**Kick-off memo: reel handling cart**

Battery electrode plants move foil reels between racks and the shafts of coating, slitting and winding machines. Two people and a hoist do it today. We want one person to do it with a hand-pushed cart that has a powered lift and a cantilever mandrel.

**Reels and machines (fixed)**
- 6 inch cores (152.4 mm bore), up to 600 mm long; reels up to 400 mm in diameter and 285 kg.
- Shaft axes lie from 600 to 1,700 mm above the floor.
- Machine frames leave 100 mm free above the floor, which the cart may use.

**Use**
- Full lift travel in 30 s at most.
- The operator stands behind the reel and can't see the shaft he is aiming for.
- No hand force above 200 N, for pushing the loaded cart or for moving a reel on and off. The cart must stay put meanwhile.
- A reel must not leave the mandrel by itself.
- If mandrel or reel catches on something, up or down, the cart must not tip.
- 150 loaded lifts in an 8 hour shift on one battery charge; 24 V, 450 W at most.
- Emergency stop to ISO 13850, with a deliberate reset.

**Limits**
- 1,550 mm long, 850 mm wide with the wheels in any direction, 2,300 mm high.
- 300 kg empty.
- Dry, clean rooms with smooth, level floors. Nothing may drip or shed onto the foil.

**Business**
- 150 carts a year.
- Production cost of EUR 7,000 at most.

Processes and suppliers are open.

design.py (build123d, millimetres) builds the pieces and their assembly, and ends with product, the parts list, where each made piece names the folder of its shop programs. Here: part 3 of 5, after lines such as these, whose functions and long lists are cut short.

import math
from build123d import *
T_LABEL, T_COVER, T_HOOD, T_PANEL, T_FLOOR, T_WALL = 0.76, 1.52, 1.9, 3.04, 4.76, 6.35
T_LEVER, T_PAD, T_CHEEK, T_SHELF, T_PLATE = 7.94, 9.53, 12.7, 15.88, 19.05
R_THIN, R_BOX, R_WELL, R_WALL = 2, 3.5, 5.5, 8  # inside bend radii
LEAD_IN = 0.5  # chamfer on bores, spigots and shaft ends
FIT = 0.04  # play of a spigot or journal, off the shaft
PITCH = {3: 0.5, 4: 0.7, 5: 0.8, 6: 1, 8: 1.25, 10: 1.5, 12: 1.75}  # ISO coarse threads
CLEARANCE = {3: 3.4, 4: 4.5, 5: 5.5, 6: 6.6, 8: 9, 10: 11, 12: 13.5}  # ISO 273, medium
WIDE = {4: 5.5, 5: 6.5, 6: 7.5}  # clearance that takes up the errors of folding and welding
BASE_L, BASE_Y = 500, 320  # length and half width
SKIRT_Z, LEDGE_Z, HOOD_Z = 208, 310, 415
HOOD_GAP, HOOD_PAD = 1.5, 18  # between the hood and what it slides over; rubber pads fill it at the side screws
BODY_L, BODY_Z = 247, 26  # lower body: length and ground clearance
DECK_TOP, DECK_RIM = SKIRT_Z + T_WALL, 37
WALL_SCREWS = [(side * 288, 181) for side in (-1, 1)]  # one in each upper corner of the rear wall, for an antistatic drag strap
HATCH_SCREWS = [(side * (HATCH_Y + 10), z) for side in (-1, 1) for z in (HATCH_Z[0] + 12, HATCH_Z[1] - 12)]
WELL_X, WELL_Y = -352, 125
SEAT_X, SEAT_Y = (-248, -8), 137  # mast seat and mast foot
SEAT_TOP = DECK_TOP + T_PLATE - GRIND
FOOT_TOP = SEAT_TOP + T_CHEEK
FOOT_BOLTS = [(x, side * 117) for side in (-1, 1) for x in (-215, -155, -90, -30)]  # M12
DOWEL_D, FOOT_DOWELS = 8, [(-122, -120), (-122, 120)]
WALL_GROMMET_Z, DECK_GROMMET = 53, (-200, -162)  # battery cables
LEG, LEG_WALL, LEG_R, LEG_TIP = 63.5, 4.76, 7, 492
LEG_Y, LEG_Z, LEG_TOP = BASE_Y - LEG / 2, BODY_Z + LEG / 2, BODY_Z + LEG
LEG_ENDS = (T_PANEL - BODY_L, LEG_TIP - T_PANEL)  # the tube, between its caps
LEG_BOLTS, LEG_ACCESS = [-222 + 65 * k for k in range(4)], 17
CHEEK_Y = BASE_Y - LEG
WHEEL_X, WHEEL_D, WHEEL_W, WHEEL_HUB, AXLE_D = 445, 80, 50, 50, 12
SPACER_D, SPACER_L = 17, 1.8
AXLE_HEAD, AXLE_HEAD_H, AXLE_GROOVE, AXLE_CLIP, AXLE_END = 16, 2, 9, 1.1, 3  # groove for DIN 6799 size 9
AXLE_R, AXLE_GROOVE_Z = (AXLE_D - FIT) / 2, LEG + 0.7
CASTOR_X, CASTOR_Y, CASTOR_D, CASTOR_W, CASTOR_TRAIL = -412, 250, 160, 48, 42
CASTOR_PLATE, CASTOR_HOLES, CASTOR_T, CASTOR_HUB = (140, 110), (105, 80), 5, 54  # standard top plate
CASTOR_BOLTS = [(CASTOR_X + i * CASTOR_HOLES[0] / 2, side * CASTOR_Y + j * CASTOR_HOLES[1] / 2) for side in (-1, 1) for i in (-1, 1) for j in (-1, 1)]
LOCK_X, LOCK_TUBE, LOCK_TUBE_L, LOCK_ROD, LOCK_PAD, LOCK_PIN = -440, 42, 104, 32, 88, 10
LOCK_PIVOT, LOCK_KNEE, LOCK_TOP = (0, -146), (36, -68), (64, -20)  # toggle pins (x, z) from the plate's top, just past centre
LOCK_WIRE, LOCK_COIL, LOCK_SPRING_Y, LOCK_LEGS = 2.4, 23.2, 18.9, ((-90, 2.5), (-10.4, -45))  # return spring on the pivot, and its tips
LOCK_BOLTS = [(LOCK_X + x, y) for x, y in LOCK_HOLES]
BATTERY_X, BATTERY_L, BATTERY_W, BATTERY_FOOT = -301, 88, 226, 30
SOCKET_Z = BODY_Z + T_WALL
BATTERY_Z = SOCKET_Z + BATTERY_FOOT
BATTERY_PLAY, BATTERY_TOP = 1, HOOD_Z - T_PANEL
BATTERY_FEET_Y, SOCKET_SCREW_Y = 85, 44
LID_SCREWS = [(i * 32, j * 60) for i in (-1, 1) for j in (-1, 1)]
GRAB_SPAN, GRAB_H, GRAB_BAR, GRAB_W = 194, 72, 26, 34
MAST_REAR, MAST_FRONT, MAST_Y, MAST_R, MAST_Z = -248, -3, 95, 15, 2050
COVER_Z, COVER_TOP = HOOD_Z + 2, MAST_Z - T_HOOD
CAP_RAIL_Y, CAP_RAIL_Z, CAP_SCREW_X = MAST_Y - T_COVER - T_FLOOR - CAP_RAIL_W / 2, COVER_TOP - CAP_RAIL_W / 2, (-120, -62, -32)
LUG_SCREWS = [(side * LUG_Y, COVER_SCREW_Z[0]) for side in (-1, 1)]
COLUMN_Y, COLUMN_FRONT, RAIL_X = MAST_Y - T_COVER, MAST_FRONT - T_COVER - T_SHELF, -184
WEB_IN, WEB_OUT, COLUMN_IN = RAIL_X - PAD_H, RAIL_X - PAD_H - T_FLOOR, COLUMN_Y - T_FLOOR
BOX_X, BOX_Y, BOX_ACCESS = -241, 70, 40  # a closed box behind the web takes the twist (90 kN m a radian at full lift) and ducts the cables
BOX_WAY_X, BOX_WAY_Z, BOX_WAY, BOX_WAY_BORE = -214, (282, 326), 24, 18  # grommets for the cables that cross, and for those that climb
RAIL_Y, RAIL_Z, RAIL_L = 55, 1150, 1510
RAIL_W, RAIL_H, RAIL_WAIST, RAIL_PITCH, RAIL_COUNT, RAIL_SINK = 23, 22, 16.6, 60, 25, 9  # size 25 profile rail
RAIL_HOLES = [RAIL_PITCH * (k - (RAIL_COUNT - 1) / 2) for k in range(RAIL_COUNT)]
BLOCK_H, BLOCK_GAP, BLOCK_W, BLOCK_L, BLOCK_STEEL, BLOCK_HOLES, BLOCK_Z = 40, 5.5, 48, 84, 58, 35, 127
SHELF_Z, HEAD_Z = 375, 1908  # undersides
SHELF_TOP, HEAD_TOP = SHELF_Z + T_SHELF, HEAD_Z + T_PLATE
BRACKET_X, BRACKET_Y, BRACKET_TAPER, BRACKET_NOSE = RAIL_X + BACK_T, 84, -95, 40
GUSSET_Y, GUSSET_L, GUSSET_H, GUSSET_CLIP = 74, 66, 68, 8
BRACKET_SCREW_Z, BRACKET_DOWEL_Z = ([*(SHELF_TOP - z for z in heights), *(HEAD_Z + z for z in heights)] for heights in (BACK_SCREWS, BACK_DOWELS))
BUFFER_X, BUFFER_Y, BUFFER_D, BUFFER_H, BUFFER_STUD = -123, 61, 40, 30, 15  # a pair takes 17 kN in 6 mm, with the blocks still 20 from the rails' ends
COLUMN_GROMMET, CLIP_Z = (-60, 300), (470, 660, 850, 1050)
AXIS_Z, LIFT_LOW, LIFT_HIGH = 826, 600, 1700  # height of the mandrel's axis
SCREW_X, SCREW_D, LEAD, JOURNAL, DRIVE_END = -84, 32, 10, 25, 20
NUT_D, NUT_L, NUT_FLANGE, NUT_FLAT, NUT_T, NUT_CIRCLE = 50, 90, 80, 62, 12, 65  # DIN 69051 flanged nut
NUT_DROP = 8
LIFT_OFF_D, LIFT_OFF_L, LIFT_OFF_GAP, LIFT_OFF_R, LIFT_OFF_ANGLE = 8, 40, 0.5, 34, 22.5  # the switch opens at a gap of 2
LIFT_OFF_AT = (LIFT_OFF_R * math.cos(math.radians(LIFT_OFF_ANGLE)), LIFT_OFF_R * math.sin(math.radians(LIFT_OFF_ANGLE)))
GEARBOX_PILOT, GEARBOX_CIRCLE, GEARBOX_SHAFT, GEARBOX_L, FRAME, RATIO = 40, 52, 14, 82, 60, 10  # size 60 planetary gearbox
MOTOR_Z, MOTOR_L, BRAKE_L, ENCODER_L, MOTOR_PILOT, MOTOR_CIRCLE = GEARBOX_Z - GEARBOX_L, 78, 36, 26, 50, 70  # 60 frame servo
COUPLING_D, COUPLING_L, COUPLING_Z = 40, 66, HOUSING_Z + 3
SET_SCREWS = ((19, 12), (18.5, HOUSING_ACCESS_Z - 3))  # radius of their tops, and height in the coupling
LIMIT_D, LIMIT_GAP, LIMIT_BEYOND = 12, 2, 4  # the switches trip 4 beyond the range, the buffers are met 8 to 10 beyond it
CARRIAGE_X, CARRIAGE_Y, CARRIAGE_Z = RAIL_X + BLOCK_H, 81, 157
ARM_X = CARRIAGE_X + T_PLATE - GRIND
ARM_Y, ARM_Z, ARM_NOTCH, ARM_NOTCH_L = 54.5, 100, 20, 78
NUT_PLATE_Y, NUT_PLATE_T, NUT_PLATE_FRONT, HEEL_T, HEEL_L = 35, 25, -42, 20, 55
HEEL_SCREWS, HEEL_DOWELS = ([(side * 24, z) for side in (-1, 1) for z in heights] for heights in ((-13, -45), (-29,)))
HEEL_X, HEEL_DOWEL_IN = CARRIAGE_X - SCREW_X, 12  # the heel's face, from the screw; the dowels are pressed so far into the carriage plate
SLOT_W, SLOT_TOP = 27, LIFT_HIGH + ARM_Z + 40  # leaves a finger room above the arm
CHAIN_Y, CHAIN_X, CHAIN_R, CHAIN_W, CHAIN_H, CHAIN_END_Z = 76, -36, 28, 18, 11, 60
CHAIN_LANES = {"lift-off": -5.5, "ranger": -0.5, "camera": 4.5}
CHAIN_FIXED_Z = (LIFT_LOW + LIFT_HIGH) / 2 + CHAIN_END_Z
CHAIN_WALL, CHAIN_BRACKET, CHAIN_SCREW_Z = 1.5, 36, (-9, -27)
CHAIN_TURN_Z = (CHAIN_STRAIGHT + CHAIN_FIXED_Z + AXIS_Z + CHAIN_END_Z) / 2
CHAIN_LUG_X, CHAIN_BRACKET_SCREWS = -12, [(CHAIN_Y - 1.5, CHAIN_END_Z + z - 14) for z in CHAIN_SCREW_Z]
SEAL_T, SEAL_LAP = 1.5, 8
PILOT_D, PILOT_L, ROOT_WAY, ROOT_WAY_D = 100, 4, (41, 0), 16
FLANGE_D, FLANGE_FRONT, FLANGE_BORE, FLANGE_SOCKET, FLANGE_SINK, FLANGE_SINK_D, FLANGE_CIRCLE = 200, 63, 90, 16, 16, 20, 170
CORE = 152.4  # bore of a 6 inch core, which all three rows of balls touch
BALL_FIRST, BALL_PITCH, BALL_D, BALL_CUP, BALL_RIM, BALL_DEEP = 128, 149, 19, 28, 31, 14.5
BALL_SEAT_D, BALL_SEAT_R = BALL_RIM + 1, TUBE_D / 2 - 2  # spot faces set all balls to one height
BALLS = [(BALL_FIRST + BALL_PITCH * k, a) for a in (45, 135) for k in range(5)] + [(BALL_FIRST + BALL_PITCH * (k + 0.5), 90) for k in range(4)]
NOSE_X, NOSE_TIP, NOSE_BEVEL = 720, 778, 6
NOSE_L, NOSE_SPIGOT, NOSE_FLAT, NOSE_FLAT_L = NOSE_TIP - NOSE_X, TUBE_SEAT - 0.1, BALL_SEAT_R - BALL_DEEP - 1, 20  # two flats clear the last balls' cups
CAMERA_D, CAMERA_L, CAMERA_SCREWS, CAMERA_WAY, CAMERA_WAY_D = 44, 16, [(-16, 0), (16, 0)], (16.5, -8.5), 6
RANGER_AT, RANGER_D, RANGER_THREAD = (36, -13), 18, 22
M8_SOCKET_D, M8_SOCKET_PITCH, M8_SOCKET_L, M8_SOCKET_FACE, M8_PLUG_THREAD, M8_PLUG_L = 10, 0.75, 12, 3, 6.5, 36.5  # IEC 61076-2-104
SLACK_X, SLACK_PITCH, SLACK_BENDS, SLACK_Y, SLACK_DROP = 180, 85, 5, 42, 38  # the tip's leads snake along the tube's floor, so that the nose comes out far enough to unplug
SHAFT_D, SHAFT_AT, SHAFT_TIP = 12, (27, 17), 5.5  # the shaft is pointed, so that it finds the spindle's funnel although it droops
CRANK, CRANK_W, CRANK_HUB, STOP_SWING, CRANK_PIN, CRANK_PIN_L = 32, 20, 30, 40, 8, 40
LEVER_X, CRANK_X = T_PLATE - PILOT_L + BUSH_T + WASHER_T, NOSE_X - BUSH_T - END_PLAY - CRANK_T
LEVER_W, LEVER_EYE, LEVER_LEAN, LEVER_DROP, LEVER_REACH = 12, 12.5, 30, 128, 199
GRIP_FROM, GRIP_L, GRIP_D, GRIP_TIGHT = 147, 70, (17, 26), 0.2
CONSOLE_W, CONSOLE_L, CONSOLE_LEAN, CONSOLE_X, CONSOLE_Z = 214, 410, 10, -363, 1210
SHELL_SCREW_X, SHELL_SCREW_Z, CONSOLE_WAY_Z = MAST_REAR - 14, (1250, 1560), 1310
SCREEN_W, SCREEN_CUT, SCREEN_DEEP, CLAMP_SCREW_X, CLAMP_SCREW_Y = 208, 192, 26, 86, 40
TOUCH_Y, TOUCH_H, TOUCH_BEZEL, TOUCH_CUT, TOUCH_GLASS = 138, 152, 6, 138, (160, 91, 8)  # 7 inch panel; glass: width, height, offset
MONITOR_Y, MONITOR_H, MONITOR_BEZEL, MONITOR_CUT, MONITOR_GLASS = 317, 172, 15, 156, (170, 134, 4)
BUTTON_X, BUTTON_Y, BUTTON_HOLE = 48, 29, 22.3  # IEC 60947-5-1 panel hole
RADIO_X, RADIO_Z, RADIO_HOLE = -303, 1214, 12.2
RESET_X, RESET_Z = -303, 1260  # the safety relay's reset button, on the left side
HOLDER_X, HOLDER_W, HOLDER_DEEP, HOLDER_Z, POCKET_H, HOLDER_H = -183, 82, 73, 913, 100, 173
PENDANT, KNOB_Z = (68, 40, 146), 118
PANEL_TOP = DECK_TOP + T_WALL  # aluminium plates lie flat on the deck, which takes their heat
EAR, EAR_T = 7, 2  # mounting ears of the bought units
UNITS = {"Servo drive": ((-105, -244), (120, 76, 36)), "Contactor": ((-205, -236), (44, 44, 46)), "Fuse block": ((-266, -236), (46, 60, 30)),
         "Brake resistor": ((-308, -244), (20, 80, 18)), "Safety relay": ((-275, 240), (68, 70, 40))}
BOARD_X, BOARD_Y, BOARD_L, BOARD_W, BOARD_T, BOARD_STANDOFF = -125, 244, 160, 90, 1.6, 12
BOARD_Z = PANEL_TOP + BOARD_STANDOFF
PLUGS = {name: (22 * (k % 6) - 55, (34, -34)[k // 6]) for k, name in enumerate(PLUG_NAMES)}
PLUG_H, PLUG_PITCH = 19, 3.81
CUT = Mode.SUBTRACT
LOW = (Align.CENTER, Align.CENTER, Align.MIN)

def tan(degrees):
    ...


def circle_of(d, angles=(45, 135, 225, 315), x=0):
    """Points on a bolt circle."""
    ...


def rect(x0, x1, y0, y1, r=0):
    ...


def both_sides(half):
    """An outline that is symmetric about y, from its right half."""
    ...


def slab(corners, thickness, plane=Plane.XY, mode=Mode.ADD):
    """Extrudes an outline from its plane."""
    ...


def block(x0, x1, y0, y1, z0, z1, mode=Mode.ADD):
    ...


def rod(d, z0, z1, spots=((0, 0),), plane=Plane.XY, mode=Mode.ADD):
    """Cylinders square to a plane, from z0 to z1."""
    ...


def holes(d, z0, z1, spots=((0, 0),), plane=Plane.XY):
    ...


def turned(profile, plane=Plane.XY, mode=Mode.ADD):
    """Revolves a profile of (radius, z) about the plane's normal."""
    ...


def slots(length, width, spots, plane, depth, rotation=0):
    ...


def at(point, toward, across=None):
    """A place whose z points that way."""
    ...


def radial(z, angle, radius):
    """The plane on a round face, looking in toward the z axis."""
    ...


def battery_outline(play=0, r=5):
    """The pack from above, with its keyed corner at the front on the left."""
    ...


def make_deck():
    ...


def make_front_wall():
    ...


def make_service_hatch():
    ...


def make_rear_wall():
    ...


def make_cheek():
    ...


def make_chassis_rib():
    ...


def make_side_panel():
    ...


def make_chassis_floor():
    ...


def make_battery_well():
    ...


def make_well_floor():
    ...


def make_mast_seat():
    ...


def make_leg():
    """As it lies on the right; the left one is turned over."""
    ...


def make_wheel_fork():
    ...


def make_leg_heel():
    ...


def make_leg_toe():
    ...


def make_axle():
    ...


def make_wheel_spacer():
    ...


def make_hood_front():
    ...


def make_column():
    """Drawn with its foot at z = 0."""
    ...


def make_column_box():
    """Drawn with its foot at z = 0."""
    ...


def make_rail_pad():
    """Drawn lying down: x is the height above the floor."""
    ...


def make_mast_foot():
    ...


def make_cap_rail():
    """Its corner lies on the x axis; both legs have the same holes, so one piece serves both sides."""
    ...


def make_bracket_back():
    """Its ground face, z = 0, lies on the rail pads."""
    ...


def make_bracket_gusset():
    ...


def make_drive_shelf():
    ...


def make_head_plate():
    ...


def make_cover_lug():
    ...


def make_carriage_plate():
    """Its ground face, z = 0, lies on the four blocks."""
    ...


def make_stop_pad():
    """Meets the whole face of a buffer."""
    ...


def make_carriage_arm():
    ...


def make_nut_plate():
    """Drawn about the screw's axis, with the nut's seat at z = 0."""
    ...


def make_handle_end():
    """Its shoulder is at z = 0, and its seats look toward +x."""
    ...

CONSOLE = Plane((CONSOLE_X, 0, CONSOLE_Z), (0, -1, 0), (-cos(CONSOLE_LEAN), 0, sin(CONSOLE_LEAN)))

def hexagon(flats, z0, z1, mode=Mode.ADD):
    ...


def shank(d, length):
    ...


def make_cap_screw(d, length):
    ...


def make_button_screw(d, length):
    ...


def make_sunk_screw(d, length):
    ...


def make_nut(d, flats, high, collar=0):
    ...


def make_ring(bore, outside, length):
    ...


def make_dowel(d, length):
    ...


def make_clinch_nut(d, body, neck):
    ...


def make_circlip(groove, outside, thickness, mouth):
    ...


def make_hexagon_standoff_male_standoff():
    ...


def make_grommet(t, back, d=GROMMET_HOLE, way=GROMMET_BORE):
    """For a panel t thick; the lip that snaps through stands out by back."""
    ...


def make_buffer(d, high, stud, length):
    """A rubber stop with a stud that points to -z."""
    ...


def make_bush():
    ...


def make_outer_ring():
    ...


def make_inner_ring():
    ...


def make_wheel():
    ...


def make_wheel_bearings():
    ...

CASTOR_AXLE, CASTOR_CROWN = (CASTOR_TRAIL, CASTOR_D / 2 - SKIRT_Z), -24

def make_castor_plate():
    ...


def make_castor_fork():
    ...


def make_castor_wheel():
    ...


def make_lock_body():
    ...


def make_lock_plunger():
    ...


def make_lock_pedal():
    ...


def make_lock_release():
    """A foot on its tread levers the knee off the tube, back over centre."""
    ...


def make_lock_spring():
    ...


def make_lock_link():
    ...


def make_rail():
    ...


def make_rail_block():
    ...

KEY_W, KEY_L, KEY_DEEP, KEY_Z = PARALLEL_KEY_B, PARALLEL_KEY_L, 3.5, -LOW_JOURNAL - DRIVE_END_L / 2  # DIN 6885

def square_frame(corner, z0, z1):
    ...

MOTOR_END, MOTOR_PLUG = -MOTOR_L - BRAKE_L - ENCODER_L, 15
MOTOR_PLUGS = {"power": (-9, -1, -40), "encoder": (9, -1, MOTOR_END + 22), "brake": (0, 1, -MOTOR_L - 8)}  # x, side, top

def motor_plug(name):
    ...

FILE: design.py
def make_motor():
    with BuildPart() as motor:
        rod(MOTOR_PILOT - FIT, 0, 3)
        square_frame(3, -7, 0)
        square_frame(16, -MOTOR_L, -7)
        motor_plug("power")
        holes(CLEARANCE[4], -7, 0, circle_of(MOTOR_CIRCLE))
        holes(15.1, -MOTOR_L, 3)
        holes(31, 12 - MOTOR_L, -14)
    return motor.part


def make_motor_rotor():
    with BuildPart() as rotor:
        turned([(0, 30), (6.5, 30), (7, 29.5), (7, 3), (7.5, 3), (7.5, -14.1), (15, -14.1), (15, 12.1 - MOTOR_L), (7.5, 12.1 - MOTOR_L), (7.5, MOTOR_END + 10), (0, MOTOR_END + 10)])
        block(0, 9, -2.5, 2.5, 8, 28)  # key
    return rotor.part


def make_motor_brake():
    with BuildPart() as brake:
        square_frame(16, -MOTOR_L - BRAKE_L, -MOTOR_L)
        motor_plug("brake")
        holes(15.1, MOTOR_END, 0)
    return brake.part


def make_motor_encoder():
    with BuildPart() as encoder:
        square_frame(17, MOTOR_END, MOTOR_END + ENCODER_L)
        motor_plug("encoder")
        holes(16, MOTOR_END + 8, 0)
    return encoder.part


def make_coupling():
    hub = 25
    with BuildPart() as coupling:
        rod(COUPLING_D, 0, COUPLING_L)
        for z in (hub, COUPLING_L - hub - 2):  # gaps between the jaws and the hubs
            turned(rect(COUPLING_D / 2 - 3, COUPLING_D, z, z + 2), mode=CUT)
        for d, key, top, z0, z1 in ((GEARBOX_SHAFT, 5, 9.3, 0, hub), (DRIVE_END, KEY_W, 12.8, COUPLING_L - hub - 3, COUPLING_L)):
            holes(d, z0, z1)
            block(0, top, -key / 2, key / 2, z0, z1, CUT)
        holes(5, 0, COUPLING_D, [(0, z) for _, z in SET_SCREWS], Plane.YZ)
    return coupling.part


LIMIT_L = 60


def make_inductive_switch(d, length):
    """Its face is at z = 0."""
    with BuildPart() as switch:
        rod(d, -length, 0)
    return switch.part


def make_slot_seal():
    """One of the two lips that meet over a slot."""
    half, gap = SLOT_W / 2 + SEAL_LAP, T_PLATE / 2 + 1.5
    below, above, top = AXIS_Z - ARM_Z - 2, AXIS_Z + ARM_Z + 2, SLOT_TOP + SEAL_LAP
    with BuildPart() as seal:
        slab([(0.2, COVER_Z), (half, COVER_Z), (half, top), (0.2, top), (0.2, above + 40), (gap, above), (gap, below), (0.2, below - 40)], SEAL_T)
    return seal.part


def make_cable_clip():
    """Drawn about the three cables that it holds off the column's wall."""
    wall = COLUMN_IN - CHAIN_Y
    with BuildPart() as clip:
        block(-9.5, 9.5, wall - 2, wall, -9.5, 9.5)
        slab(rect(-4, 4, -9, wall - 1, 1), 8, Plane.XY.offset(-4))
        slots(14.6, 5, [(0, 0)], Plane.XY, 4, 90)
    return clip.part


def chain_bracket():
    slab(rect(-CHAIN_H / 2, CHAIN_H / 2, -CHAIN_W / 2, CHAIN_W / 2), -14)
    slab(rect(CHAIN_WALL - CHAIN_H / 2, CHAIN_H / 2 - CHAIN_WALL, CHAIN_WALL - CHAIN_W / 2, CHAIN_W / 2 - CHAIN_WALL), -14, mode=CUT)


def make_fixed_bracket():
    with BuildPart() as bracket:
        chain_bracket()
        block(-CHAIN_H / 2 - 13, CHAIN_H / 2, CHAIN_W / 2, COLUMN_IN - CHAIN_Y, -CHAIN_BRACKET, 0)
        block(-CHAIN_H / 2 - 13, -CHAIN_H / 2, 0, CHAIN_W / 2, -CHAIN_BRACKET, 0)
        holes(4, -CHAIN_W, 0, [(CHAIN_LUG_X, z) for z in CHAIN_SCREW_Z], Plane.XZ)
    return bracket.part


def make_moving_bracket():
    back = ARM_X - CHAIN_X + 2 * CHAIN_R
    with BuildPart() as bracket:
        chain_bracket()
        block(back, -CHAIN_H / 2, -CHAIN_W / 2, 5, -14, 0)
        block(back, back + 4, -CHAIN_W / 2, 5, -CHAIN_BRACKET - 14, 0)
        holes(CLEARANCE[4], back, back + 4, [(-1.5, z - 14) for z in CHAIN_SCREW_Z], Plane.YZ)
    return bracket.part


# ---- Mandrel fittings, as bought

BALL_Z = CORE / 2 - BALL_SEAT_R - BALL_D / 2


def make_ball_cup():
    body, lip = BALL_CUP / 2 - 0.03, BALL_Z + 4.5
    with BuildPart() as cup:
        turned([(0, -BALL_DEEP), (body - 1, -BALL_DEEP), (body, 1 - BALL_DEEP), (body, 0), (BALL_RIM / 2, 0), (BALL_RIM / 2, 2), (BALL_D / 2, lip), (0, lip)])
        with Locations((0, 0, BALL_Z)):
            Sphere(BALL_D / 2 + 0.05, mode=CUT)
    return cup.part


def make_ball():
    with BuildPart() as ball:
        Sphere(BALL_D / 2)
    return ball.part


def make_camera():
    with BuildPart() as camera:
        rod(CAMERA_D, 0, CAMERA_L - 0.5)
        turned([(0, CAMERA_L - 3), (6, CAMERA_L - 3), (9, CAMERA_L), (0, CAMERA_L)], mode=CUT)  # lens hood
        holes(CLEARANCE[3], 0, CAMERA_L, CAMERA_SCREWS)
        holes(6.5, CAMERA_L - 6, CAMERA_L, CAMERA_SCREWS)
    return camera.part


def make_ranger():
    with BuildPart() as ranger:
        turned([(0, -NOSE_L), (7.5, -NOSE_L), (7.5, 2 - RANGER_THREAD), (RANGER_D / 2, 2 - RANGER_THREAD), (RANGER_D / 2, 0), (11, 0), (11, 1.5), (7, 1.5), (7, 0.5), (0, 0.5)])
        holes(8, -NOSE_L, M8_PLUG_THREAD + 1 - NOSE_L)  # its M8 socket
    return ranger.part


def make_m8_socket():
    with BuildPart() as socket:
        rod(M8_SOCKET_D, -M8_SOCKET_L, 0)
        hexagon(12, 0, M8_SOCKET_FACE)
        holes(8, M8_SOCKET_FACE - M8_PLUG_THREAD - 1, M8_SOCKET_FACE)
    return socket.part


def make_m8_plug():
    with BuildPart() as plug:
        turned([*shank(8, M8_PLUG_THREAD), (4, 0), (5, 0), (5, 4.5), (6.25, 4.5), (6.25, M8_PLUG_L - 10), (4, M8_PLUG_L), (0, M8_PLUG_L)])
    return plug.part


def make_lever_grip():
    small, large = GRIP_D[0] / 2, GRIP_D[1] / 2
    with BuildPart() as grip:
        turned([(0, 0), (small, 0, 1), (large, GRIP_L, 8), (0, GRIP_L)])
        block(GRIP_TIGHT - T_LEVER / 2, T_LEVER / 2 - GRIP_TIGHT, GRIP_TIGHT - LEVER_W / 2, LEVER_W / 2 - GRIP_TIGHT, 0, LEVER_REACH - GRIP_FROM, CUT)
    return grip.part


SHOULDER_D, SHOULDER_HEAD, SHOULDER_HEAD_H, SHOULDER_STUD, SHOULDER_NECK = 8, 13, 5.5, 11, (4.6, 2.6)  # ISO 7379, M6


def make_shoulder_screw(length):
    """Its shoulder seats on z = 0."""
    neck, top = SHOULDER_NECK[0] / 2, length + SHOULDER_HEAD_H
    with BuildPart() as screw:
        turned([*shank(6, SHOULDER_STUD), (3, -SHOULDER_NECK[1]), (neck, -SHOULDER_NECK[1]), (neck, 0), (SHOULDER_D / 2, 0), (SHOULDER_D / 2, length), (SHOULDER_HEAD / 2, length),
                (SHOULDER_HEAD / 2, top - LEAD_IN), (SHOULDER_HEAD / 2 - LEAD_IN, top), (0, top)])
        hexagon(4, top - 3.3, top, CUT)
    return screw.part


# ---- Battery and electrics, as bought

SOCKET_H, SOCKET_Y, CONTACT_Z = 26, 36, SOCKET_Z + 20
BATTERY_H, BATTERY_PINS, PIN_D, PIN_IN = BATTERY_TOP - BATTERY_Z, [(0, -8), (0, 8)], 8, 20
GUIDE_POSTS, POST_IN, POST_CONE = ((-25, 12), (25, 16)), 36, 10  # y and diameter; they catch the pack 5 off its place, and centre it before the pins enter

def make_battery():
    """It stands on a flat base; its live sleeves begin 6 up two holes that no finger enters."""
    with BuildPart() as pack:
        slab(battery_outline(), BATTERY_H)
        chamfer(pack.edges().group_by(Axis.Z)[0], 3)
        holes(4, BATTERY_H - 10, BATTERY_H, LID_SCREWS)
        holes(17, BATTERY_H - 6, BATTERY_H, [(0, -GRAB_SPAN / 2), (0, GRAB_SPAN / 2)])
        for x, y in BATTERY_PINS:
            turned([(0, 0), (PIN_D / 2 + 1, 0), (PIN_D / 2 + 1, 4), (PIN_D / 2, 6), (PIN_D / 2, PIN_IN + 2), (0, PIN_IN + 2)], Plane((x, y, 0)), CUT)
        for y, d in GUIDE_POSTS:
            turned([(0, 0), (d / 2 + 1.7, 0), (d / 2 + 0.2, 1.5), (d / 2 + 0.2, POST_IN + 2), (0, POST_IN + 2)], Plane((0, y, 0)), CUT)
    return pack.part


def make_battery_socket():
    top, barrel = BATTERY_FOOT + POST_IN, CONTACT_Z - SOCKET_Z
    with BuildPart() as socket:
        slab(rect(-14, 14, -SOCKET_SCREW_Y - EAR, SOCKET_SCREW_Y + EAR, 3), EAR_T)
        slab(rect(-16, 16, -SOCKET_Y, SOCKET_Y, 3), SOCKET_H)
        for y, d in GUIDE_POSTS:
            turned([(0, SOCKET_H), (d / 2, SOCKET_H), (d / 2, top - POST_CONE), (1.5, top), (0, top)], Plane((0, y, 0)))
        holes(11, barrel - 12, SOCKET_H, BATTERY_PINS)
        for _, y in BATTERY_PINS:
            block(0, 16, y - 4, y + 4, barrel - 4, barrel + 4, CUT)
        holes(CLEARANCE[4], 0, EAR_T, [(0, -SOCKET_SCREW_Y), (0, SOCKET_SCREW_Y)])
    return socket.part


def make_socket_contact():
    """A pin, dead while the pack is out, about the middle of its crimp barrel."""
    tip = BATTERY_Z + PIN_IN - CONTACT_Z
    with BuildPart() as contact:
        turned([(0, -12), (5.5, -12), (5.5, 6), (PIN_D / 2, 6), (PIN_D / 2, tip - 3), (PIN_D / 2 - 1.5, tip), (0, tip)])
        block(0, 16, -4, 4, -4, 4)
    return contact.part


def make_grab_handle():
    outer, inner = GRAB_SPAN / 2 + GRAB_W / 2, GRAB_SPAN / 2 - GRAB_W / 2
    with BuildPart() as handle:
        slab(both_sides([(inner, GRAB_H - GRAB_BAR + 4, 20), (inner, 0), (outer, 0), (outer, GRAB_H, 30)]), GRAB_BAR, Plane.YZ.offset(-GRAB_BAR / 2))
        faces = handle.faces().filter_by(Axis.X)
        fillet([e for f in faces for e in f.edges() if e.center().Z > 1], 8)
        holes(8, 0, 18, [(0, -GRAB_SPAN / 2), (0, GRAB_SPAN / 2)])
    return handle.part


def make_unit(name, fins=0):
    """A bought electrical unit on two ears, with its terminals on top."""
    length, width, high = UNITS[name][1]
    with BuildPart() as unit:
        slab(rect(-min(length / 2, 20), min(length / 2, 20), -width / 2 - 2 * EAR, width / 2 + 2 * EAR, 3), EAR_T)
        slab(rect(-length / 2, length / 2, -width / 2, width / 2, 2), high)
        holes(CLEARANCE[4], 0, EAR_T, [(0, side * (width / 2 + EAR)) for side in (-1, 1)])
        for k in range(fins):
            x = length * ((k + 0.5) / fins - 0.5)
            block(x - 2.5, x + 2.5, -width / 2, 0, high - 10, high, CUT)
        for x, y in TERMINALS[name].values():
            block(x - 4.5, x + 4.5, y - 5, y + 5, high, high + TERMINAL_H)
    return unit.part


TERMINAL_H = 6
TERMINALS = {"Servo drive": {"plus": (-50, 10), "minus": (-50, 28), "resistor": (-30, 10), "torque off": (-15, 28), "control": (0, 28), "motor": (25, 28), "encoder": (45, 28),
                             "lower limit": (-12, 10), "upper limit": (2, 10), "enable": (16, 10), "lift-off": (35, 10), "brake": (54, 10)},
             "Contactor": {"in": (-12, -10), "out": (12, -10), "coil": (0, 14)},
             "Fuse block": {"plus in": (-14, 0), "minus in": (-14, 22), "plus out": (6, -20), "minus out": (14, 8), "control": (14, 22)},
             "Brake resistor": {"lead": (0, -25)},
             "Safety relay": {"board": (24, 0), "reset": (12, -13), "button": (24, -26), "torque off": (0, -26), "coil": (-24, -26)}}


def make_board_plug():
    with BuildPart() as plug:  # header and its coded screw plug
        block(-8.3, 8.3, -3.6, 3.6, 0, 9)
        block(-7.7, 7.7, -3.6, 7, 9, PLUG_H)
    return plug.part


def make_screen(high, bezel, cut, glass, keys=0):
    """Its bezel lies on z = 0, its body goes through the cut-out."""
    width, tall, up = glass
    with BuildPart() as screen:
        slab(rect(-SCREEN_W / 2, SCREEN_W / 2, -high / 2, high / 2, 4), bezel)
        chamfer(screen.edges().group_by(Axis.Z)[-1], 1.5)
        slab(rect(0.5 - SCREEN_CUT / 2, SCREEN_CUT / 2 - 0.5, 0.5 - cut / 2, cut / 2 - 0.5, 2), -SCREEN_DEEP)
        block(-width / 2, width / 2, up - tall / 2, up + tall / 2, bezel - 2, bezel, CUT)
        holes(4, -SCREEN_DEEP, 8 - SCREEN_DEEP, CLAMP_SCREWS)
        if keys:
            rod(6, bezel, bezel + 0.8, [(22 * (k - (keys - 1) / 2), 12 - high / 2) for k in range(keys)])
    return screen.part


CLAMP_SCREWS, CLAMP_T = [(i * CLAMP_SCREW_X, j * CLAMP_SCREW_Y) for i in (-1, 1) for j in (-1, 1)], 2


def make_glass(glass):
    with BuildPart() as pane:
        Box(glass[0] - 2.4, glass[1] - 2.4, 1.2, align=LOW)
    return pane.part


def make_screen_clamp():
    leg, back = SCREEN_CUT / 2 + 2, -SCREEN_DEEP - CLAMP_T
    with BuildPart() as clamp:
        slab([(CLAMP_SCREW_X - 7, back), (leg + CLAMP_T, back), (leg + CLAMP_T, -T_COVER), (leg, -T_COVER), (leg, -SCREEN_DEEP), (CLAMP_SCREW_X - 7, -SCREEN_DEEP)],
             2 * CLAMP_SCREW_Y + 16, Plane.XZ.offset(-CLAMP_SCREW_Y - 8))
        holes(CLEARANCE[4], back, 0, CLAMP_SCREWS)
    return clamp.part


EMERGENCY_STOP_D = 22  # threaded body in the hole
EMERGENCY_STOP_COLLAR = 29.5  # collar diameter
EMERGENCY_STOP_COLLAR_H = 11  # collar height
EMERGENCY_STOP_HEAD = 40  # mushroom head diameter
EMERGENCY_STOP_HEAD_H = 19  # head height
EMERGENCY_STOP_RISE = 39  # head's top above the panel, without a key
EMERGENCY_STOP_TRAVEL = 5  # travel to the latch
EMERGENCY_STOP_KEY_D = 0  # lock barrel in the head, 0 for twist release
EMERGENCY_STOP_PANEL = 2  # panel thickness that it is drawn for
EMERGENCY_STOP_MAX_PANEL = 5  # thickest panel
EMERGENCY_STOP_NUT = 29  # fixing ring diameter
EMERGENCY_STOP_NUT_H = 6  # fixing ring height
EMERGENCY_STOP_DEEP = 47  # depth behind the panel's front, without solder tabs
EMERGENCY_STOP_BLOCK_W = 10  # width of one contact block
EMERGENCY_STOP_BLOCK_L = 38  # length of the contact blocks
EMERGENCY_STOP_BLOCKS = 2  # contact blocks side by side
EMERGENCY_STOP_SCREW = 5.5  # head of a terminal screw, turned from behind (0: solder tabs)
EMERGENCY_STOP_TERM_W = 0  # solder tab's width (0: screw terminals)
EMERGENCY_STOP_TERM_T = 0  # solder tab's thickness
EMERGENCY_STOP_TERM_L = 0  # solder tab's length


def make_emergency_stop_body():
    with BuildPart() as body:
        Cylinder(EMERGENCY_STOP_COLLAR / 2, EMERGENCY_STOP_COLLAR_H, align=(Align.CENTER, Align.CENTER, Align.MIN))
        fillet(body.edges().group_by(Axis.Z)[-1], 1.2)
        Cylinder(EMERGENCY_STOP_D / 2, EMERGENCY_STOP_MAX_PANEL + EMERGENCY_STOP_NUT_H + 2, rotation=(180, 0, 0), align=(Align.CENTER, Align.CENTER, Align.MIN))
        with Locations((0, 0, EMERGENCY_STOP_COLLAR_H)):
            Cylinder(0.41 * EMERGENCY_STOP_D + 0.15, 2 * EMERGENCY_STOP_TRAVEL + 2, mode=Mode.SUBTRACT)  # the head's stem slides here
    return body.part


def make_emergency_stop_head():
    with BuildPart() as head:
        with Locations((0, 0, EMERGENCY_STOP_RISE - EMERGENCY_STOP_HEAD_H / 2)):
            Cylinder(EMERGENCY_STOP_HEAD / 2, EMERGENCY_STOP_HEAD_H)
        fillet(head.edges().group_by(Axis.Z)[-1], 0.5 * EMERGENCY_STOP_HEAD_H)
        fillet(head.edges().group_by(Axis.Z)[0], 1.5)
        with Locations((0, 0, EMERGENCY_STOP_COLLAR_H - 0.8)):
            Cylinder(0.41 * EMERGENCY_STOP_D, EMERGENCY_STOP_RISE - EMERGENCY_STOP_COLLAR_H - 2, align=(Align.CENTER, Align.CENTER, Align.MIN))
        if EMERGENCY_STOP_KEY_D:
            with Locations((0, 0, EMERGENCY_STOP_RISE - 1)):
                Cylinder(EMERGENCY_STOP_KEY_D / 2, 5, align=(Align.CENTER, Align.CENTER, Align.MIN))
            with Locations((0, 0, EMERGENCY_STOP_RISE + 4)):
                Box(2, 0.55 * EMERGENCY_STOP_KEY_D, 6, mode=Mode.SUBTRACT)  # keyway
        else:
            with BuildSketch(Plane.XY.offset(EMERGENCY_STOP_RISE)):  # arrows that show the way to turn
                for a in (0, 120, 240):
                    SlotArc(CenterArc((0, 0), 0.19 * EMERGENCY_STOP_HEAD, a, 60), 0.035 * EMERGENCY_STOP_HEAD)
                    with Locations(Location((0.19 * EMERGENCY_STOP_HEAD * math.cos(math.radians(a)), 0.19 * EMERGENCY_STOP_HEAD * math.sin(math.radians(a)), 0), (0, 0, a + 30))):
                        RegularPolygon(0.07 * EMERGENCY_STOP_HEAD, 3)
            extrude(amount=-0.7, mode=Mode.SUBTRACT)
    return head.part


def make_emergency_stop_nut():
    with BuildPart() as nut:
        with Locations((0, 0, -EMERGENCY_STOP_PANEL - EMERGENCY_STOP_NUT_H / 2)):
            Cylinder(EMERGENCY_STOP_NUT / 2, EMERGENCY_STOP_NUT_H)
            with PolarLocations(EMERGENCY_STOP_NUT / 2, 12):
                Cylinder(0.05 * EMERGENCY_STOP_NUT, EMERGENCY_STOP_NUT_H, mode=Mode.SUBTRACT)
            Cylinder(EMERGENCY_STOP_D / 2, EMERGENCY_STOP_NUT_H, mode=Mode.SUBTRACT)
    return nut.part


def make_emergency_stop_contacts():
    top = -EMERGENCY_STOP_MAX_PANEL - EMERGENCY_STOP_NUT_H - 2
    with BuildPart() as contacts:
        with Locations((0, 0, top - 3)):
            Box(EMERGENCY_STOP_COLLAR, EMERGENCY_STOP_COLLAR, 6)  # coupling on the body's end
        fillet(contacts.edges().filter_by(Axis.Z), 2)
        with Locations((0, 0, (top - 6 - EMERGENCY_STOP_DEEP) / 2)):
            with GridLocations(EMERGENCY_STOP_BLOCK_W, 0, EMERGENCY_STOP_BLOCKS, 1):
                Box(EMERGENCY_STOP_BLOCK_W - 0.3, EMERGENCY_STOP_BLOCK_L, EMERGENCY_STOP_DEEP + top - 6)
        if EMERGENCY_STOP_SCREW:
            with GridLocations(EMERGENCY_STOP_BLOCK_W, EMERGENCY_STOP_BLOCK_L, EMERGENCY_STOP_BLOCKS, 2):
                with Locations((0, 0, 8 - EMERGENCY_STOP_DEEP)):
                    Box(4.5, 12, 4.5, mode=Mode.SUBTRACT)  # the wire goes in at the block's end
            with GridLocations(EMERGENCY_STOP_BLOCK_W, EMERGENCY_STOP_BLOCK_L - 10, EMERGENCY_STOP_BLOCKS, 2):
                with Locations((0, 0, -EMERGENCY_STOP_DEEP)):
                    Cylinder(EMERGENCY_STOP_SCREW / 2 + 0.5, 6, mode=Mode.SUBTRACT)
                with Locations((0, 0, 2.2 - EMERGENCY_STOP_DEEP)):
                    Cylinder(EMERGENCY_STOP_SCREW / 2, 2.4)  # terminal screw, sunk
                with Locations((0, 0, 1 - EMERGENCY_STOP_DEEP)):
                    Box(EMERGENCY_STOP_SCREW, 1, 1.6, mode=Mode.SUBTRACT)
        else:
            with Locations((0, 0, -EMERGENCY_STOP_DEEP - EMERGENCY_STOP_TERM_L / 2)):
                with GridLocations(EMERGENCY_STOP_BLOCK_W, EMERGENCY_STOP_BLOCK_L - 1.6 * EMERGENCY_STOP_TERM_W, EMERGENCY_STOP_BLOCKS, 2):
                    Box(EMERGENCY_STOP_TERM_W, EMERGENCY_STOP_TERM_T, EMERGENCY_STOP_TERM_L)
    return contacts.part


def make_power_button_body():
    with BuildPart() as body:
        turned([(0, -34), (10, -34), (10, -16), (11, -16), (11, 0), (13.5, 0), (13.5, 1.6), (12.5, 2.6), (8.6, 2.6), (8.6, -3), (0, -3)])
    return body.part


def make_power_button_cap():
    with BuildPart() as cap:
        rod(17, 0, 2.8)
    return cap.part


def make_radio():
    with BuildPart() as radio:
        slab(rect(-16, 24, -28, 9, 3), 12)
        chamfer(radio.edges().group_by(Axis.Z)[-1], 2)
        rod(12, -10, 0)
    return radio.part


def make_pendant():
    width, deep, high = PENDANT
    with BuildPart() as pendant:
        slab(rect(-width / 2, width / 2, -deep, 0, 6), high)
        chamfer(pendant.edges().group_by(Axis.Z)[-1], 4)
        rod(16, deep, deep + 2, [(x, z) for x in (-15, 15) for z in (50, 85)], Plane.XZ)  # up, down, creep and enable keys
        holes(6, deep - 8, deep, [(0, KNOB_Z)], Plane.XZ)
        holes(8.2, deep - 8.1, deep - 5.9, [(0, KNOB_Z)], Plane.XZ)
    return pendant.part


def make_pendant_knob():
    with BuildPart() as knob:
        turned([(0, -8), (4, -8), (4, -6), (2.97, -6), (2.97, 0.3), (14, 0.3), (12.5, 10, 2), (0, 10)])
    return knob.part


# ---- Places

UP, DOWN, FORE, AFT, LEFT, RIGHT = (0, 0, 1), (0, 0, -1), (1, 0, 0), (-1, 0, 0), (0, 1, 0), (0, -1, 0)
SIDES = (-1, 1)
ACROSS = Plane.YZ.location  # x across, y up, z forward
ALONG = Plane.XZ.location  # x forward, y up, z to the right
MANDREL = Pos(0, 0, AXIS_Z) * ACROSS
NOSE = MANDREL * Pos(0, 0, NOSE_X)
SHAFT = MANDREL * Pos(*SHAFT_AT)
LIFT = Pos(SCREW_X, 0, 0)
NUT_SEAT = LIFT * Pos(0, 0, AXIS_Z)
LOCK = Pos(LOCK_X, 0, SKIRT_Z)
FACE = CONSOLE.location
SCREENS = (FACE * Pos(0, TOUCH_Y), FACE * Pos(0, MONITOR_Y))
STOP_BUTTON, POWER_BUTTON = FACE * Pos(BUTTON_X, BUTTON_Y), FACE * Pos(-BUTTON_X, BUTTON_Y)
RADIO = Pos(RADIO_X, -CONSOLE_W / 2, RADIO_Z) * ALONG
RESET_BUTTON = at((RESET_X, CONSOLE_W / 2, RESET_Z), LEFT, FORE)
HOLDER = Pos(HOLDER_X, -MAST_Y, HOLDER_Z)
PENDANT_AT = HOLDER * Pos(0, -T_COVER - R_THIN - 1, T_COVER)
KNOB = PENDANT_AT * at((0, -PENDANT[1], KNOB_Z), RIGHT)
CASTORS = [Pos(CASTOR_X, side * CASTOR_Y, SKIRT_Z) for side in SIDES]
AXLES = [at((WHEEL_X, side * BASE_Y, WHEEL_D / 2), (0, -side, 0), FORE) for side in SIDES]
BALL_SEATS = [MANDREL * radial(x, angle, BALL_SEAT_R).location * Rot(180, 0, 0) for x, angle in BALLS]
CRANK_AT = SHAFT * Pos(0, 0, CRANK_X) * Rot(0, 0, 180 + STOP_SWING / 2)
TURN_OVER = Rot(180, 0, 0)
TIP_PLUGS = {"ranger": NOSE * Pos(*RANGER_AT) * TURN_OVER, "camera": NOSE * Pos(*CAMERA_WAY, -M8_SOCKET_FACE) * TURN_OVER}
BRACKETS = (Pos(0, 0, SHELF_TOP) * TURN_OVER, Pos(0, 0, HEAD_Z))  # the shelf's is the head's, turned over


def point(place, x=0, y=0, z=0):
    return (place * Pos(x, y, z)).position


def way(body, corners, radius):
    """Points and directions of a cable that runs straight between corners and rounds them."""
    corners = [Vector(c) for c in corners]
    runs = [(b - a).normalized() for a, b in zip(corners, corners[1:])]
    points = [(corners[0], runs[0])]
    for corner, before, after in zip(corners[1:], runs, runs[1:]):
        back = radius * tan(before.get_angle(after) / 2)
        points += [(corner - before * back, before), (corner + after * back, after)]
    points.append((corners[-1], runs[-1]))
    return [[body, [round(v, 2) for v in p], [round(v, 4) for v in d]] for p, d in points]


def terminal(name, pole):
    (x, y), size = UNITS[name]
    return Vector(x + TERMINALS[name][pole][0], y + TERMINALS[name][pole][1], PANEL_TOP + size[2] + TERMINAL_H)


def plug(name):
    return Vector(BOARD_X + PLUGS[name][0], BOARD_Y + PLUGS[name][1], BOARD_Z + BOARD_T + PLUG_H)


def rise(start, z, *spots):
    """Up from a terminal to a height, and on through spots (x, y) at that height."""
    return [start, (start.X, start.Y, z), *((x, y, z) for x, y in spots)]


def link(start, end, z, *spots):
    return [*rise(start, z, *spots), (end.X, end.Y, z), end]


def cable(d, corners, finish="black rubber"):
    return {"d": d, "finish": finish, "through": way("frame", corners, 3.3 * d)}


def battery_cable(k, pole, z, finish):
    """From the socket through the rear wall and the deck to the fuse block."""
    y, (hole_x, hole_y), end = BATTERY_PINS[k][1], DECK_GROMMET, terminal("Fuse block", pole)
    x = hole_x + 0.7 * y
    return cable(5.5, [(BATTERY_X + 16, y, CONTACT_Z), (x, y, CONTACT_Z), (x, hole_y, CONTACT_Z), (x, hole_y, z), (end.X, end.Y, z), end], finish)


def motor_cable(d, name, pole, z, shift, *round_gearbox):
    """Up beside the gearbox and out through the column's right side to the drive."""
    x, side, top = MOTOR_PLUGS[name]
    start, hole, end = Vector(SCREW_X + x, side * (FRAME / 2 + MOTOR_PLUG - 6), MOTOR_Z + top), COLUMN_GROMMET[0] + shift, terminal("Servo drive", pole)
    return cable(d, [*rise(start, z, *round_gearbox, (hole, -76), (hole, -130)), (end.X, end.Y, z), end], "orange rubber" if name == "power" else "black rubber")


def to_box(start, z, way, lane):
    """From a terminal, up to z and on to a grommet in the column's box; lane: the cable's place in the grommet, forward and up."""
    return [*rise(start, z), (BOX_WAY_X + lane[0], math.copysign(MAST_Y + 15, start.Y), BOX_WAY_Z[way] + lane[1])]


def cross_cable(d, start, end, heights, lane, finish="black rubber"):
    return cable(d, to_box(start, heights[0], 0, lane) + to_box(end, heights[1], 0, lane)[::-1], finish)


def up_box(start, z, lane, y, top):
    """Into the box, and up it at y."""
    corners = to_box(start, z, 1, lane)
    x, _, height = corners[-1]
    return [*corners, (x, y, height), (x, y, top)]


def limit_cable(pole, z, lane, y, height):
    tail, corners = CARRIAGE_X - LIMIT_GAP - LIMIT_L, up_box(terminal("Servo drive", pole), z, lane, y, height - 70)
    return cable(4, [*corners, (tail - 22, 0, height - 28), (tail - 22, 0, height), (tail, 0, height)])


def console_cable(d, start, z, lane, y, grommet, inside):
    """Up the box and through the console's grommet; grommet: the cable's place there, across and up."""
    corners, (across, up) = up_box(start, z, lane, y, CONSOLE_WAY_Z - 200), grommet
    x = corners[-1][0]
    return cable(d, [*corners, (x, across, CONSOLE_WAY_Z - 60), (x, across, CONSOLE_WAY_Z + up), *inside(across, CONSOLE_WAY_Z + up)], "grey rubber")


def to_back(place, x, y, deep, turn_x, run=20):
    """The last corners of a cable that ends on the back of a console fitting."""
    return lambda across, z: [(turn_x, across, z), point(place, x, y, -deep - run), point(place, x, y, -deep)]


def to_radio(x):
    return lambda across, z: [(RADIO_X + 12 + 3 * x, across, z), (RADIO_X + 12 + 3 * x, -66, z - 40), point(RADIO, x, z=-32), point(RADIO, x, z=-10)]


def chain_loop(y):
    return [["frame", [CHAIN_X, y, CHAIN_TURN_Z], UP], ["carriage", [CHAIN_X - 2 * CHAIN_R, y, CHAIN_TURN_Z], DOWN]]


def tip_cable(name, k, z):
    """Into the column, up through the energy chain, through the carriage's arm and along the mandrel to its plug."""
    side, hole_x, start, end = 2.4 * (2 * k - 1), COLUMN_GROMMET[0], plug(name), point(TIP_PLUGS[name], z=M8_PLUG_L)
    y, moving, axis = CHAIN_Y + CHAIN_LANES[name], CHAIN_X - 2 * CHAIN_R, AXIS_Z + side
    fixed = [*rise(start, z, (hole_x + 5, 135), (hole_x + 5, 62 + 2 * side)), (CHAIN_X, y, SHELF_Z - 15), (CHAIN_X, y, CHAIN_FIXED_Z)]
    slack = [(SLACK_X + n * SLACK_PITCH, -SLACK_Y * (-1) ** n, axis - SLACK_DROP) for n in range(SLACK_BENDS)]
    carried = [(moving, y, AXIS_Z + CHAIN_END_Z), (moving, y, axis), (-ARM_NOTCH_L + 12, CHAIN_Y - 3, axis), (T_PLATE - 2.5, ROOT_WAY[0] - 2, axis),
               (FLANGE_FRONT + 40, ROOT_WAY[0] - 2, axis), *slack, (end.X - 60, end.Y, end.Z), end]
    return {"d": 4.5, "finish": "grey rubber", "through": way("frame", fixed, 15) + chain_loop(y) + way("carriage", carried, 15)}


def lift_off_cable():
    """Into the column's right side, across in front of the gearbox, up through the energy chain, and through the carriage's arm to the switch."""
    y, moving, hole_x, across_z = CHAIN_Y + CHAIN_LANES["lift-off"], CHAIN_X - 2 * CHAIN_R, COLUMN_GROMMET[0] + 4, COLUMN_GROMMET[1] + 36
    end, notch_z, inside = point(NUT_SEAT, *LIFT_OFF_AT, LIFT_OFF_GAP + LIFT_OFF_L), AXIS_Z + ARM_NOTCH / 2 - 3.5, NUT_PLATE_Y + 3.5
    fixed = [*rise(terminal("Servo drive", "lift-off"), 293.5, (hole_x, -130), (hole_x, -76)), (CHAIN_X + 8, -44, across_z), (CHAIN_X + 8, y - 6, across_z),
             (CHAIN_X, y, SHELF_TOP), (CHAIN_X, y, CHAIN_FIXED_Z)]
    carried = [(moving, y, AXIS_Z + CHAIN_END_Z), (moving, y, notch_z), (end.X, y, notch_z), (end.X, inside, notch_z), (end.X, inside, end.Z + 20), (end.X, end.Y, end.Z + 20), end]
    return {"d": 3, "finish": "black rubber", "through": way("frame", fixed, 10) + chain_loop(y) + way("carriage", carried, 10)}


def copies(name, last, first=1):
    return [f"{name}-{k}" for k in range(first, last + 1)]


def one(*names):
    return [f"{name}-1" for name in names]


def put(names, way=None, travel=60, **more):
    return {"put": [names] if isinstance(names, str) else names, **({"from": list(way), "travel": travel} if way else {}), **more}


def thread(d, start, end, pitch=None, male=False):
    return {"male": male, "d": d, "pitch": pitch or PITCH[d], "from": list(start), "to": list(end)}


def tapped(d, spots, z0, z1):
    return [thread(d, (x, y, z0), (x, y, z1)) for x, y in spots]


def bought(name, material, finish, grams, **more):
    return {"bought": name, "material": material, "finish": finish, "grams": grams, **more}


def hinge(name, on, moves, place, axis, **more):
    return {"name": name, "type": "hinge", "on": on, "moves": moves, "at": list(place), "axis": list(axis), **more}


def slide(name, on, moves, place, axis, low, high, **more):
    return {"name": name, "type": "slide", "on": on, "moves": moves, "at": list(place), "axis": list(axis), "range": [low, high], **more}


if __name__ == "__main__":
    cover_screw, small_screw, leg_bolt = make_button_screw(5, 8), make_button_screw(4, 6), make_cap_screw(10, 16)
    m6x20, m6x25, m10x25, m10_nut = make_cap_screw(6, 20), make_cap_screw(6, 25), make_cap_screw(10, 25), make_nut(10, 16, 8.4, 3)
    cheek, side_panel, heel, toe, axle, spacer = make_cheek(), make_side_panel(), make_leg_heel(), make_leg_toe(), make_axle(), make_wheel_spacer()
    leg, fork, wheel, wheel_bearings, axle_clip = make_leg(), make_wheel_fork(), make_wheel(), make_wheel_bearings(), make_circlip(AXLE_GROOVE, 18.5, AXLE_CLIP, 7.6)
    castor_plate, castor_fork, castor_wheel = make_castor_plate(), make_castor_fork(), make_castor_wheel()
    rail, rail_block, cap_rail, arm, grommet = make_rail(), make_rail_block(), make_cap_rail(), make_carriage_arm(), make_grommet(T_WALL, 2)
    outer_ring, inner_ring, buffer, limit_switch = make_outer_ring(), make_inner_ring(), make_buffer(BUFFER_D, BUFFER_H, 8, BUFFER_STUD), make_inductive_switch(LIMIT_D, LIMIT_L)
    ball_cup, ball, bush, handle_end, board_plug, screen_clamp = make_ball_cup(), make_ball(), make_bush(), make_handle_end(), make_board_plug(), make_screen_clamp()
    foot_bolt, dowel, m8x35, nut_screw = make_cap_screw(12, 30), make_dowel(DOWEL_D, 28), make_cap_screw(8, 35), make_shoulder_screw(NUT_T + NUT_DROP)
    housing_screw, gearbox_screw, motor_screw, flange_screw = make_cap_screw(6, 30), make_cap_screw(5, 20), make_cap_screw(4, 16), make_cap_screw(12, 45)
    nose_screw, camera_screw, lid_screw, grab_screw = make_sunk_screw(8, 20), make_cap_screw(3, 16), make_sunk_screw(4, 10), make_button_screw(8, 16)
    handle_bolt, m4x8, board_screw, limit_nut = make_button_screw(6, 25), make_button_screw(4, 8), make_button_screw(3, 6), make_nut(LIMIT_D, 17, 4)
    plate_screw, standoff, m4_clinch, m5_clinch = make_cap_screw(5, 12), make_hexagon_standoff_male_standoff(), make_clinch_nut(4, 7.9, 5.4), make_clinch_nut(5, 8.7, 6.4)
    rib, contact, lug, clip, hood_pad = make_chassis_rib(), make_socket_contact(), make_cover_lug(), make_cable_clip(), make_ring(WIDE[5], HOOD_PAD, HOOD_GAP)
    rail_pad, bracket_back, gusset, stop_pad, m8_plug = make_rail_pad(), make_bracket_back(), make_bracket_gusset(), make_stop_pad(), make_m8_plug()
    bracket_screw, bracket_dowel, column_grommet, box_grommet = make_cap_screw(8, 20), make_dowel(DOWEL_D, 20), make_grommet(T_FLOOR, 2), make_grommet(T_PANEL, 1.5, BOX_WAY, BOX_WAY_BORE)
    button_body, button_cap, button_nut = make_power_button_body(), make_power_button_cap(), make_nut(22, 25, 3)
    battery_foot, chain_screw, cap_rail_screw, slot_seal = make_buffer(25, BATTERY_FOOT, 6, 6), make_sunk_screw(4, 16), make_sunk_screw(5, 10), make_slot_seal()
    battery_at, board_at = Pos(BATTERY_X, 0, BATTERY_TOP), Pos(BOARD_X, BOARD_Y, BOARD_Z + BOARD_T)
    assembly = Compound(children=[
        Pos(0, 0, SKIRT_Z) * make_deck(),  # Deck-1
        Pos(0, 0, DECK_TOP) * make_mast_seat(),  # Mast seat-1
        Pos(-BODY_L, 0, BODY_Z) * ACROSS * make_rear_wall(),  # Rear wall-1
        Pos(-T_WALL, 0, BODY_Z) * ACROSS * make_front_wall(),  # Front wall-1
        ACROSS * make_service_hatch(),  # Service hatch-1
        *[at((T_HOOD, y, z), FORE) * cover_screw for y, z in HATCH_SCREWS],  # Hatch screw
        *[at((-BODY_L, y, z), AFT) * cover_screw for y, z in WALL_SCREWS],  # Wall screw
        *[Pos(0, y, BODY_Z) * ALONG * cheek for y in (T_CHEEK - CHEEK_Y, CHEEK_Y)],  # Cheek
        *[Pos(0, side * SEAT_Y + T_WALL / 2, SKIRT_Z) * ALONG * rib for side in SIDES],  # Chassis rib
        *[Pos(0, y, LEG_TOP) * ALONG * side_panel for y in (T_PANEL - BASE_Y, BASE_Y)],  # Side panel
        Pos(0, 0, BODY_Z) * make_chassis_floor(),  # Chassis floor-1
        Pos(WELL_X, 0, BODY_Z) * make_battery_well(),  # Battery well-1
        Pos(BATTERY_X, 0, BODY_Z) * make_well_floor(),  # Well floor-1
        Pos(-T_HOOD, 0, SKIRT_Z) * ACROSS * make_hood_front(),  # Hood front-1
        Pos(0, -LEG_Y, LEG_Z) * leg,  # Leg-1
        Pos(0, LEG_Y, LEG_Z) * TURN_OVER * leg,  # Leg-2
        *[Pos(0, side * LEG_Y, LEG_Z) * fork for side in SIDES],  # Wheel fork
        *[Pos(-BODY_L, side * LEG_Y, LEG_Z) * ACROSS * heel for side in SIDES],  # Leg heel
        *[Pos(LEG_ENDS[1], side * LEG_Y, LEG_Z) * ACROSS * toe for side in SIDES],  # Leg toe
        *[at((x, side * (CHEEK_Y + LEG_WALL), LEG_Z), (0, side, 0)) * leg_bolt for side in SIDES for x in LEG_BOLTS],  # Leg bolt
        *[place * axle for place in AXLES],  # Axle
        *[place * Pos(0, 0, AXLE_GROOVE_Z) * Rot(0, 0, 180) * axle_clip for place in AXLES],  # Axle clip
        *[place * Pos(0, 0, z) * spacer for place in AXLES for z in ((LEG - WHEEL_HUB) / 2 - SPACER_L - 0.1, (LEG + WHEEL_HUB) / 2 + 0.1)],  # Wheel spacer
        *[place * Pos(0, 0, (LEG - WHEEL_HUB) / 2) * wheel for place in AXLES],  # Front wheel
        *[place * Pos(0, 0, (LEG - WHEEL_HUB) / 2) * wheel_bearings for place in AXLES],  # Wheel bearings
        *[place * castor_plate for place in CASTORS],  # Castor plate
        *[place * castor_fork for place in CASTORS],  # Castor fork
        *[place * Pos(CASTOR_AXLE[0], 0, CASTOR_AXLE[1]) * castor_wheel for place in CASTORS],  # Castor wheel
        LOCK * make_lock_body(),  # Floor lock-1
        LOCK * make_lock_plunger(),  # Floor lock pad-1
        LOCK * make_lock_pedal(),  # Floor lock pedal-1
        LOCK * make_lock_release(),  # Floor lock release-1
        LOCK * make_lock_link(),  # Floor lock link-1
        LOCK * Pos(0, LOCK_SPRING_Y, LOCK_PIVOT[1]) * make_lock_spring(),  # Floor lock spring-1

        *[Pos(x, y, DECK_TOP) * m10x25 for x, y in CASTOR_BOLTS + LOCK_BOLTS],  # Castor bolt
        *[at((x, y, SKIRT_Z - CASTOR_T), DOWN, FORE) * m10_nut for x, y in CASTOR_BOLTS + LOCK_BOLTS],  # Castor nut
        Pos(BATTERY_X, 0, SOCKET_Z) * make_battery_socket(),  # Battery socket-1
        *[Pos(BATTERY_X, y, CONTACT_Z) * contact for _, y in BATTERY_PINS],  # Socket contact
        *[Pos(BATTERY_X, side * SOCKET_SCREW_Y, SOCKET_Z + EAR_T) * m4x8 for side in SIDES],  # Socket screw
        *[Pos(BATTERY_X, side * BATTERY_FEET_Y, SOCKET_Z) * battery_foot for side in SIDES],  # Battery foot
        Pos(-BODY_L, 0, WALL_GROMMET_Z) * ACROSS * grommet,  # Grommet-1
        at((*DECK_GROMMET, DECK_TOP), DOWN) * grommet,  # Grommet-2
        *[at((COLUMN_GROMMET[0], side * COLUMN_Y, COLUMN_GROMMET[1]), (0, -side, 0)) * column_grommet for side in SIDES],  # Column grommet
        *[at((BOX_WAY_X, side * BOX_Y, z), (0, -side, 0)) * box_grommet for side in SIDES for z in BOX_WAY_Z],  # Box grommet
        Pos(0, 0, FOOT_TOP) * make_column(),  # Column-1
        Pos(0, 0, FOOT_TOP) * make_column_box(),  # Column box-1
        *[at((WEB_IN, side * RAIL_Y, 0), FORE, UP) * rail_pad for side in SIDES],  # Rail pad
        Pos(0, 0, SEAT_TOP) * make_mast_foot(),  # Mast foot-1
        LIFT * Pos(0, 0, SHELF_Z) * make_drive_shelf(),  # Drive shelf-1
        LIFT * Pos(0, 0, HEAD_Z) * make_head_plate(),  # Head plate-1
        *[place * Pos(RAIL_X, 0, 0) * ACROSS * bracket_back for place in BRACKETS],  # Bracket back
        *[place * Pos(BRACKET_X, side * GUSSET_Y + T_WALL / 2, t) * ALONG * gusset for place, t in zip(BRACKETS, (T_SHELF, T_PLATE)) for side in SIDES],  # Bracket gusset
        *[at((BRACKET_X, side * RAIL_Y, z), FORE) * bracket_screw for z in BRACKET_SCREW_Z for side in SIDES],  # Bracket screw
        *[at((WEB_IN, side * RAIL_Y, z), FORE) * bracket_dowel for z in BRACKET_DOWEL_Z for side in SIDES],  # Bracket dowel
        *[Pos(COLUMN_FRONT, y, 0) * ACROSS * lug for y, _ in LUG_SCREWS],  # Cover lug
        *[Pos(CHAIN_X, CHAIN_Y, z) * clip for z in CLIP_Z],  # Cable clip
        *[Pos(0, side * COLUMN_IN, COVER_TOP) * Rot(turn, 0, 0) * cap_rail for side, turn in zip(SIDES, (-90, 180))],  # Cap rail
        *[at((x, side * COLUMN_Y, CAP_RAIL_Z), (0, side, 0)) * cap_rail_screw for side in SIDES for x in CAP_SCREW_X],  # Cap rail screw
        *[Pos(x, y, FOOT_TOP) * foot_bolt for x, y in FOOT_BOLTS],  # Foot bolt
        *[Pos(x, y, SEAT_TOP - 16) * dowel for x, y in FOOT_DOWELS],  # Foot dowel
        *[at((RAIL_X, side * RAIL_Y, RAIL_Z), FORE, UP) * rail for side in SIDES],  # Rail
        *[at((RAIL_X + RAIL_H - RAIL_SINK, side * RAIL_Y, RAIL_Z + z), FORE) * m6x20 for side in SIDES for z in RAIL_HOLES],  # Rail screw
        *[at((RAIL_X, side * RAIL_Y, AXIS_Z + up * BLOCK_Z), FORE, UP) * rail_block for up in SIDES for side in SIDES],  # Rail block
        MANDREL * Pos(0, 0, CARRIAGE_X) * make_carriage_plate(),  # Carriage plate-1
        *[Pos(0, side * ARM_Y + T_PLATE / 2, AXIS_Z) * ALONG * arm for side in SIDES],  # Carriage arm
        *[Pos(BUFFER_X, side * BUFFER_Y, AXIS_Z + z) * stop_pad for z in (-CARRIAGE_Z - T_CHEEK, CARRIAGE_Z) for side in SIDES],  # Stop pad
        NUT_SEAT * make_nut_plate(),  # Nut plate-1
        *[MANDREL * at((y, z, CARRIAGE_X + HEEL_DOWEL_IN), DOWN) * bracket_dowel for y, z in HEEL_DOWELS],  # Nut plate dowel
        *[MANDREL * at((y, z, CARRIAGE_X - HEEL_T), DOWN) * m8x35 for y, z in HEEL_SCREWS],  # Nut plate screw
        NUT_SEAT * at((*LIFT_OFF_AT, LIFT_OFF_GAP), DOWN) * make_inductive_switch(LIFT_OFF_D, LIFT_OFF_L),  # Lift-off switch-1
        NUT_SEAT * Pos(*LIFT_OFF_AT, NUT_PLATE_T) * Rot(0, 0, LIFT_OFF_ANGLE + 90) * make_nut(LIFT_OFF_D, 13, 4),  # Lift-off switch nut-1
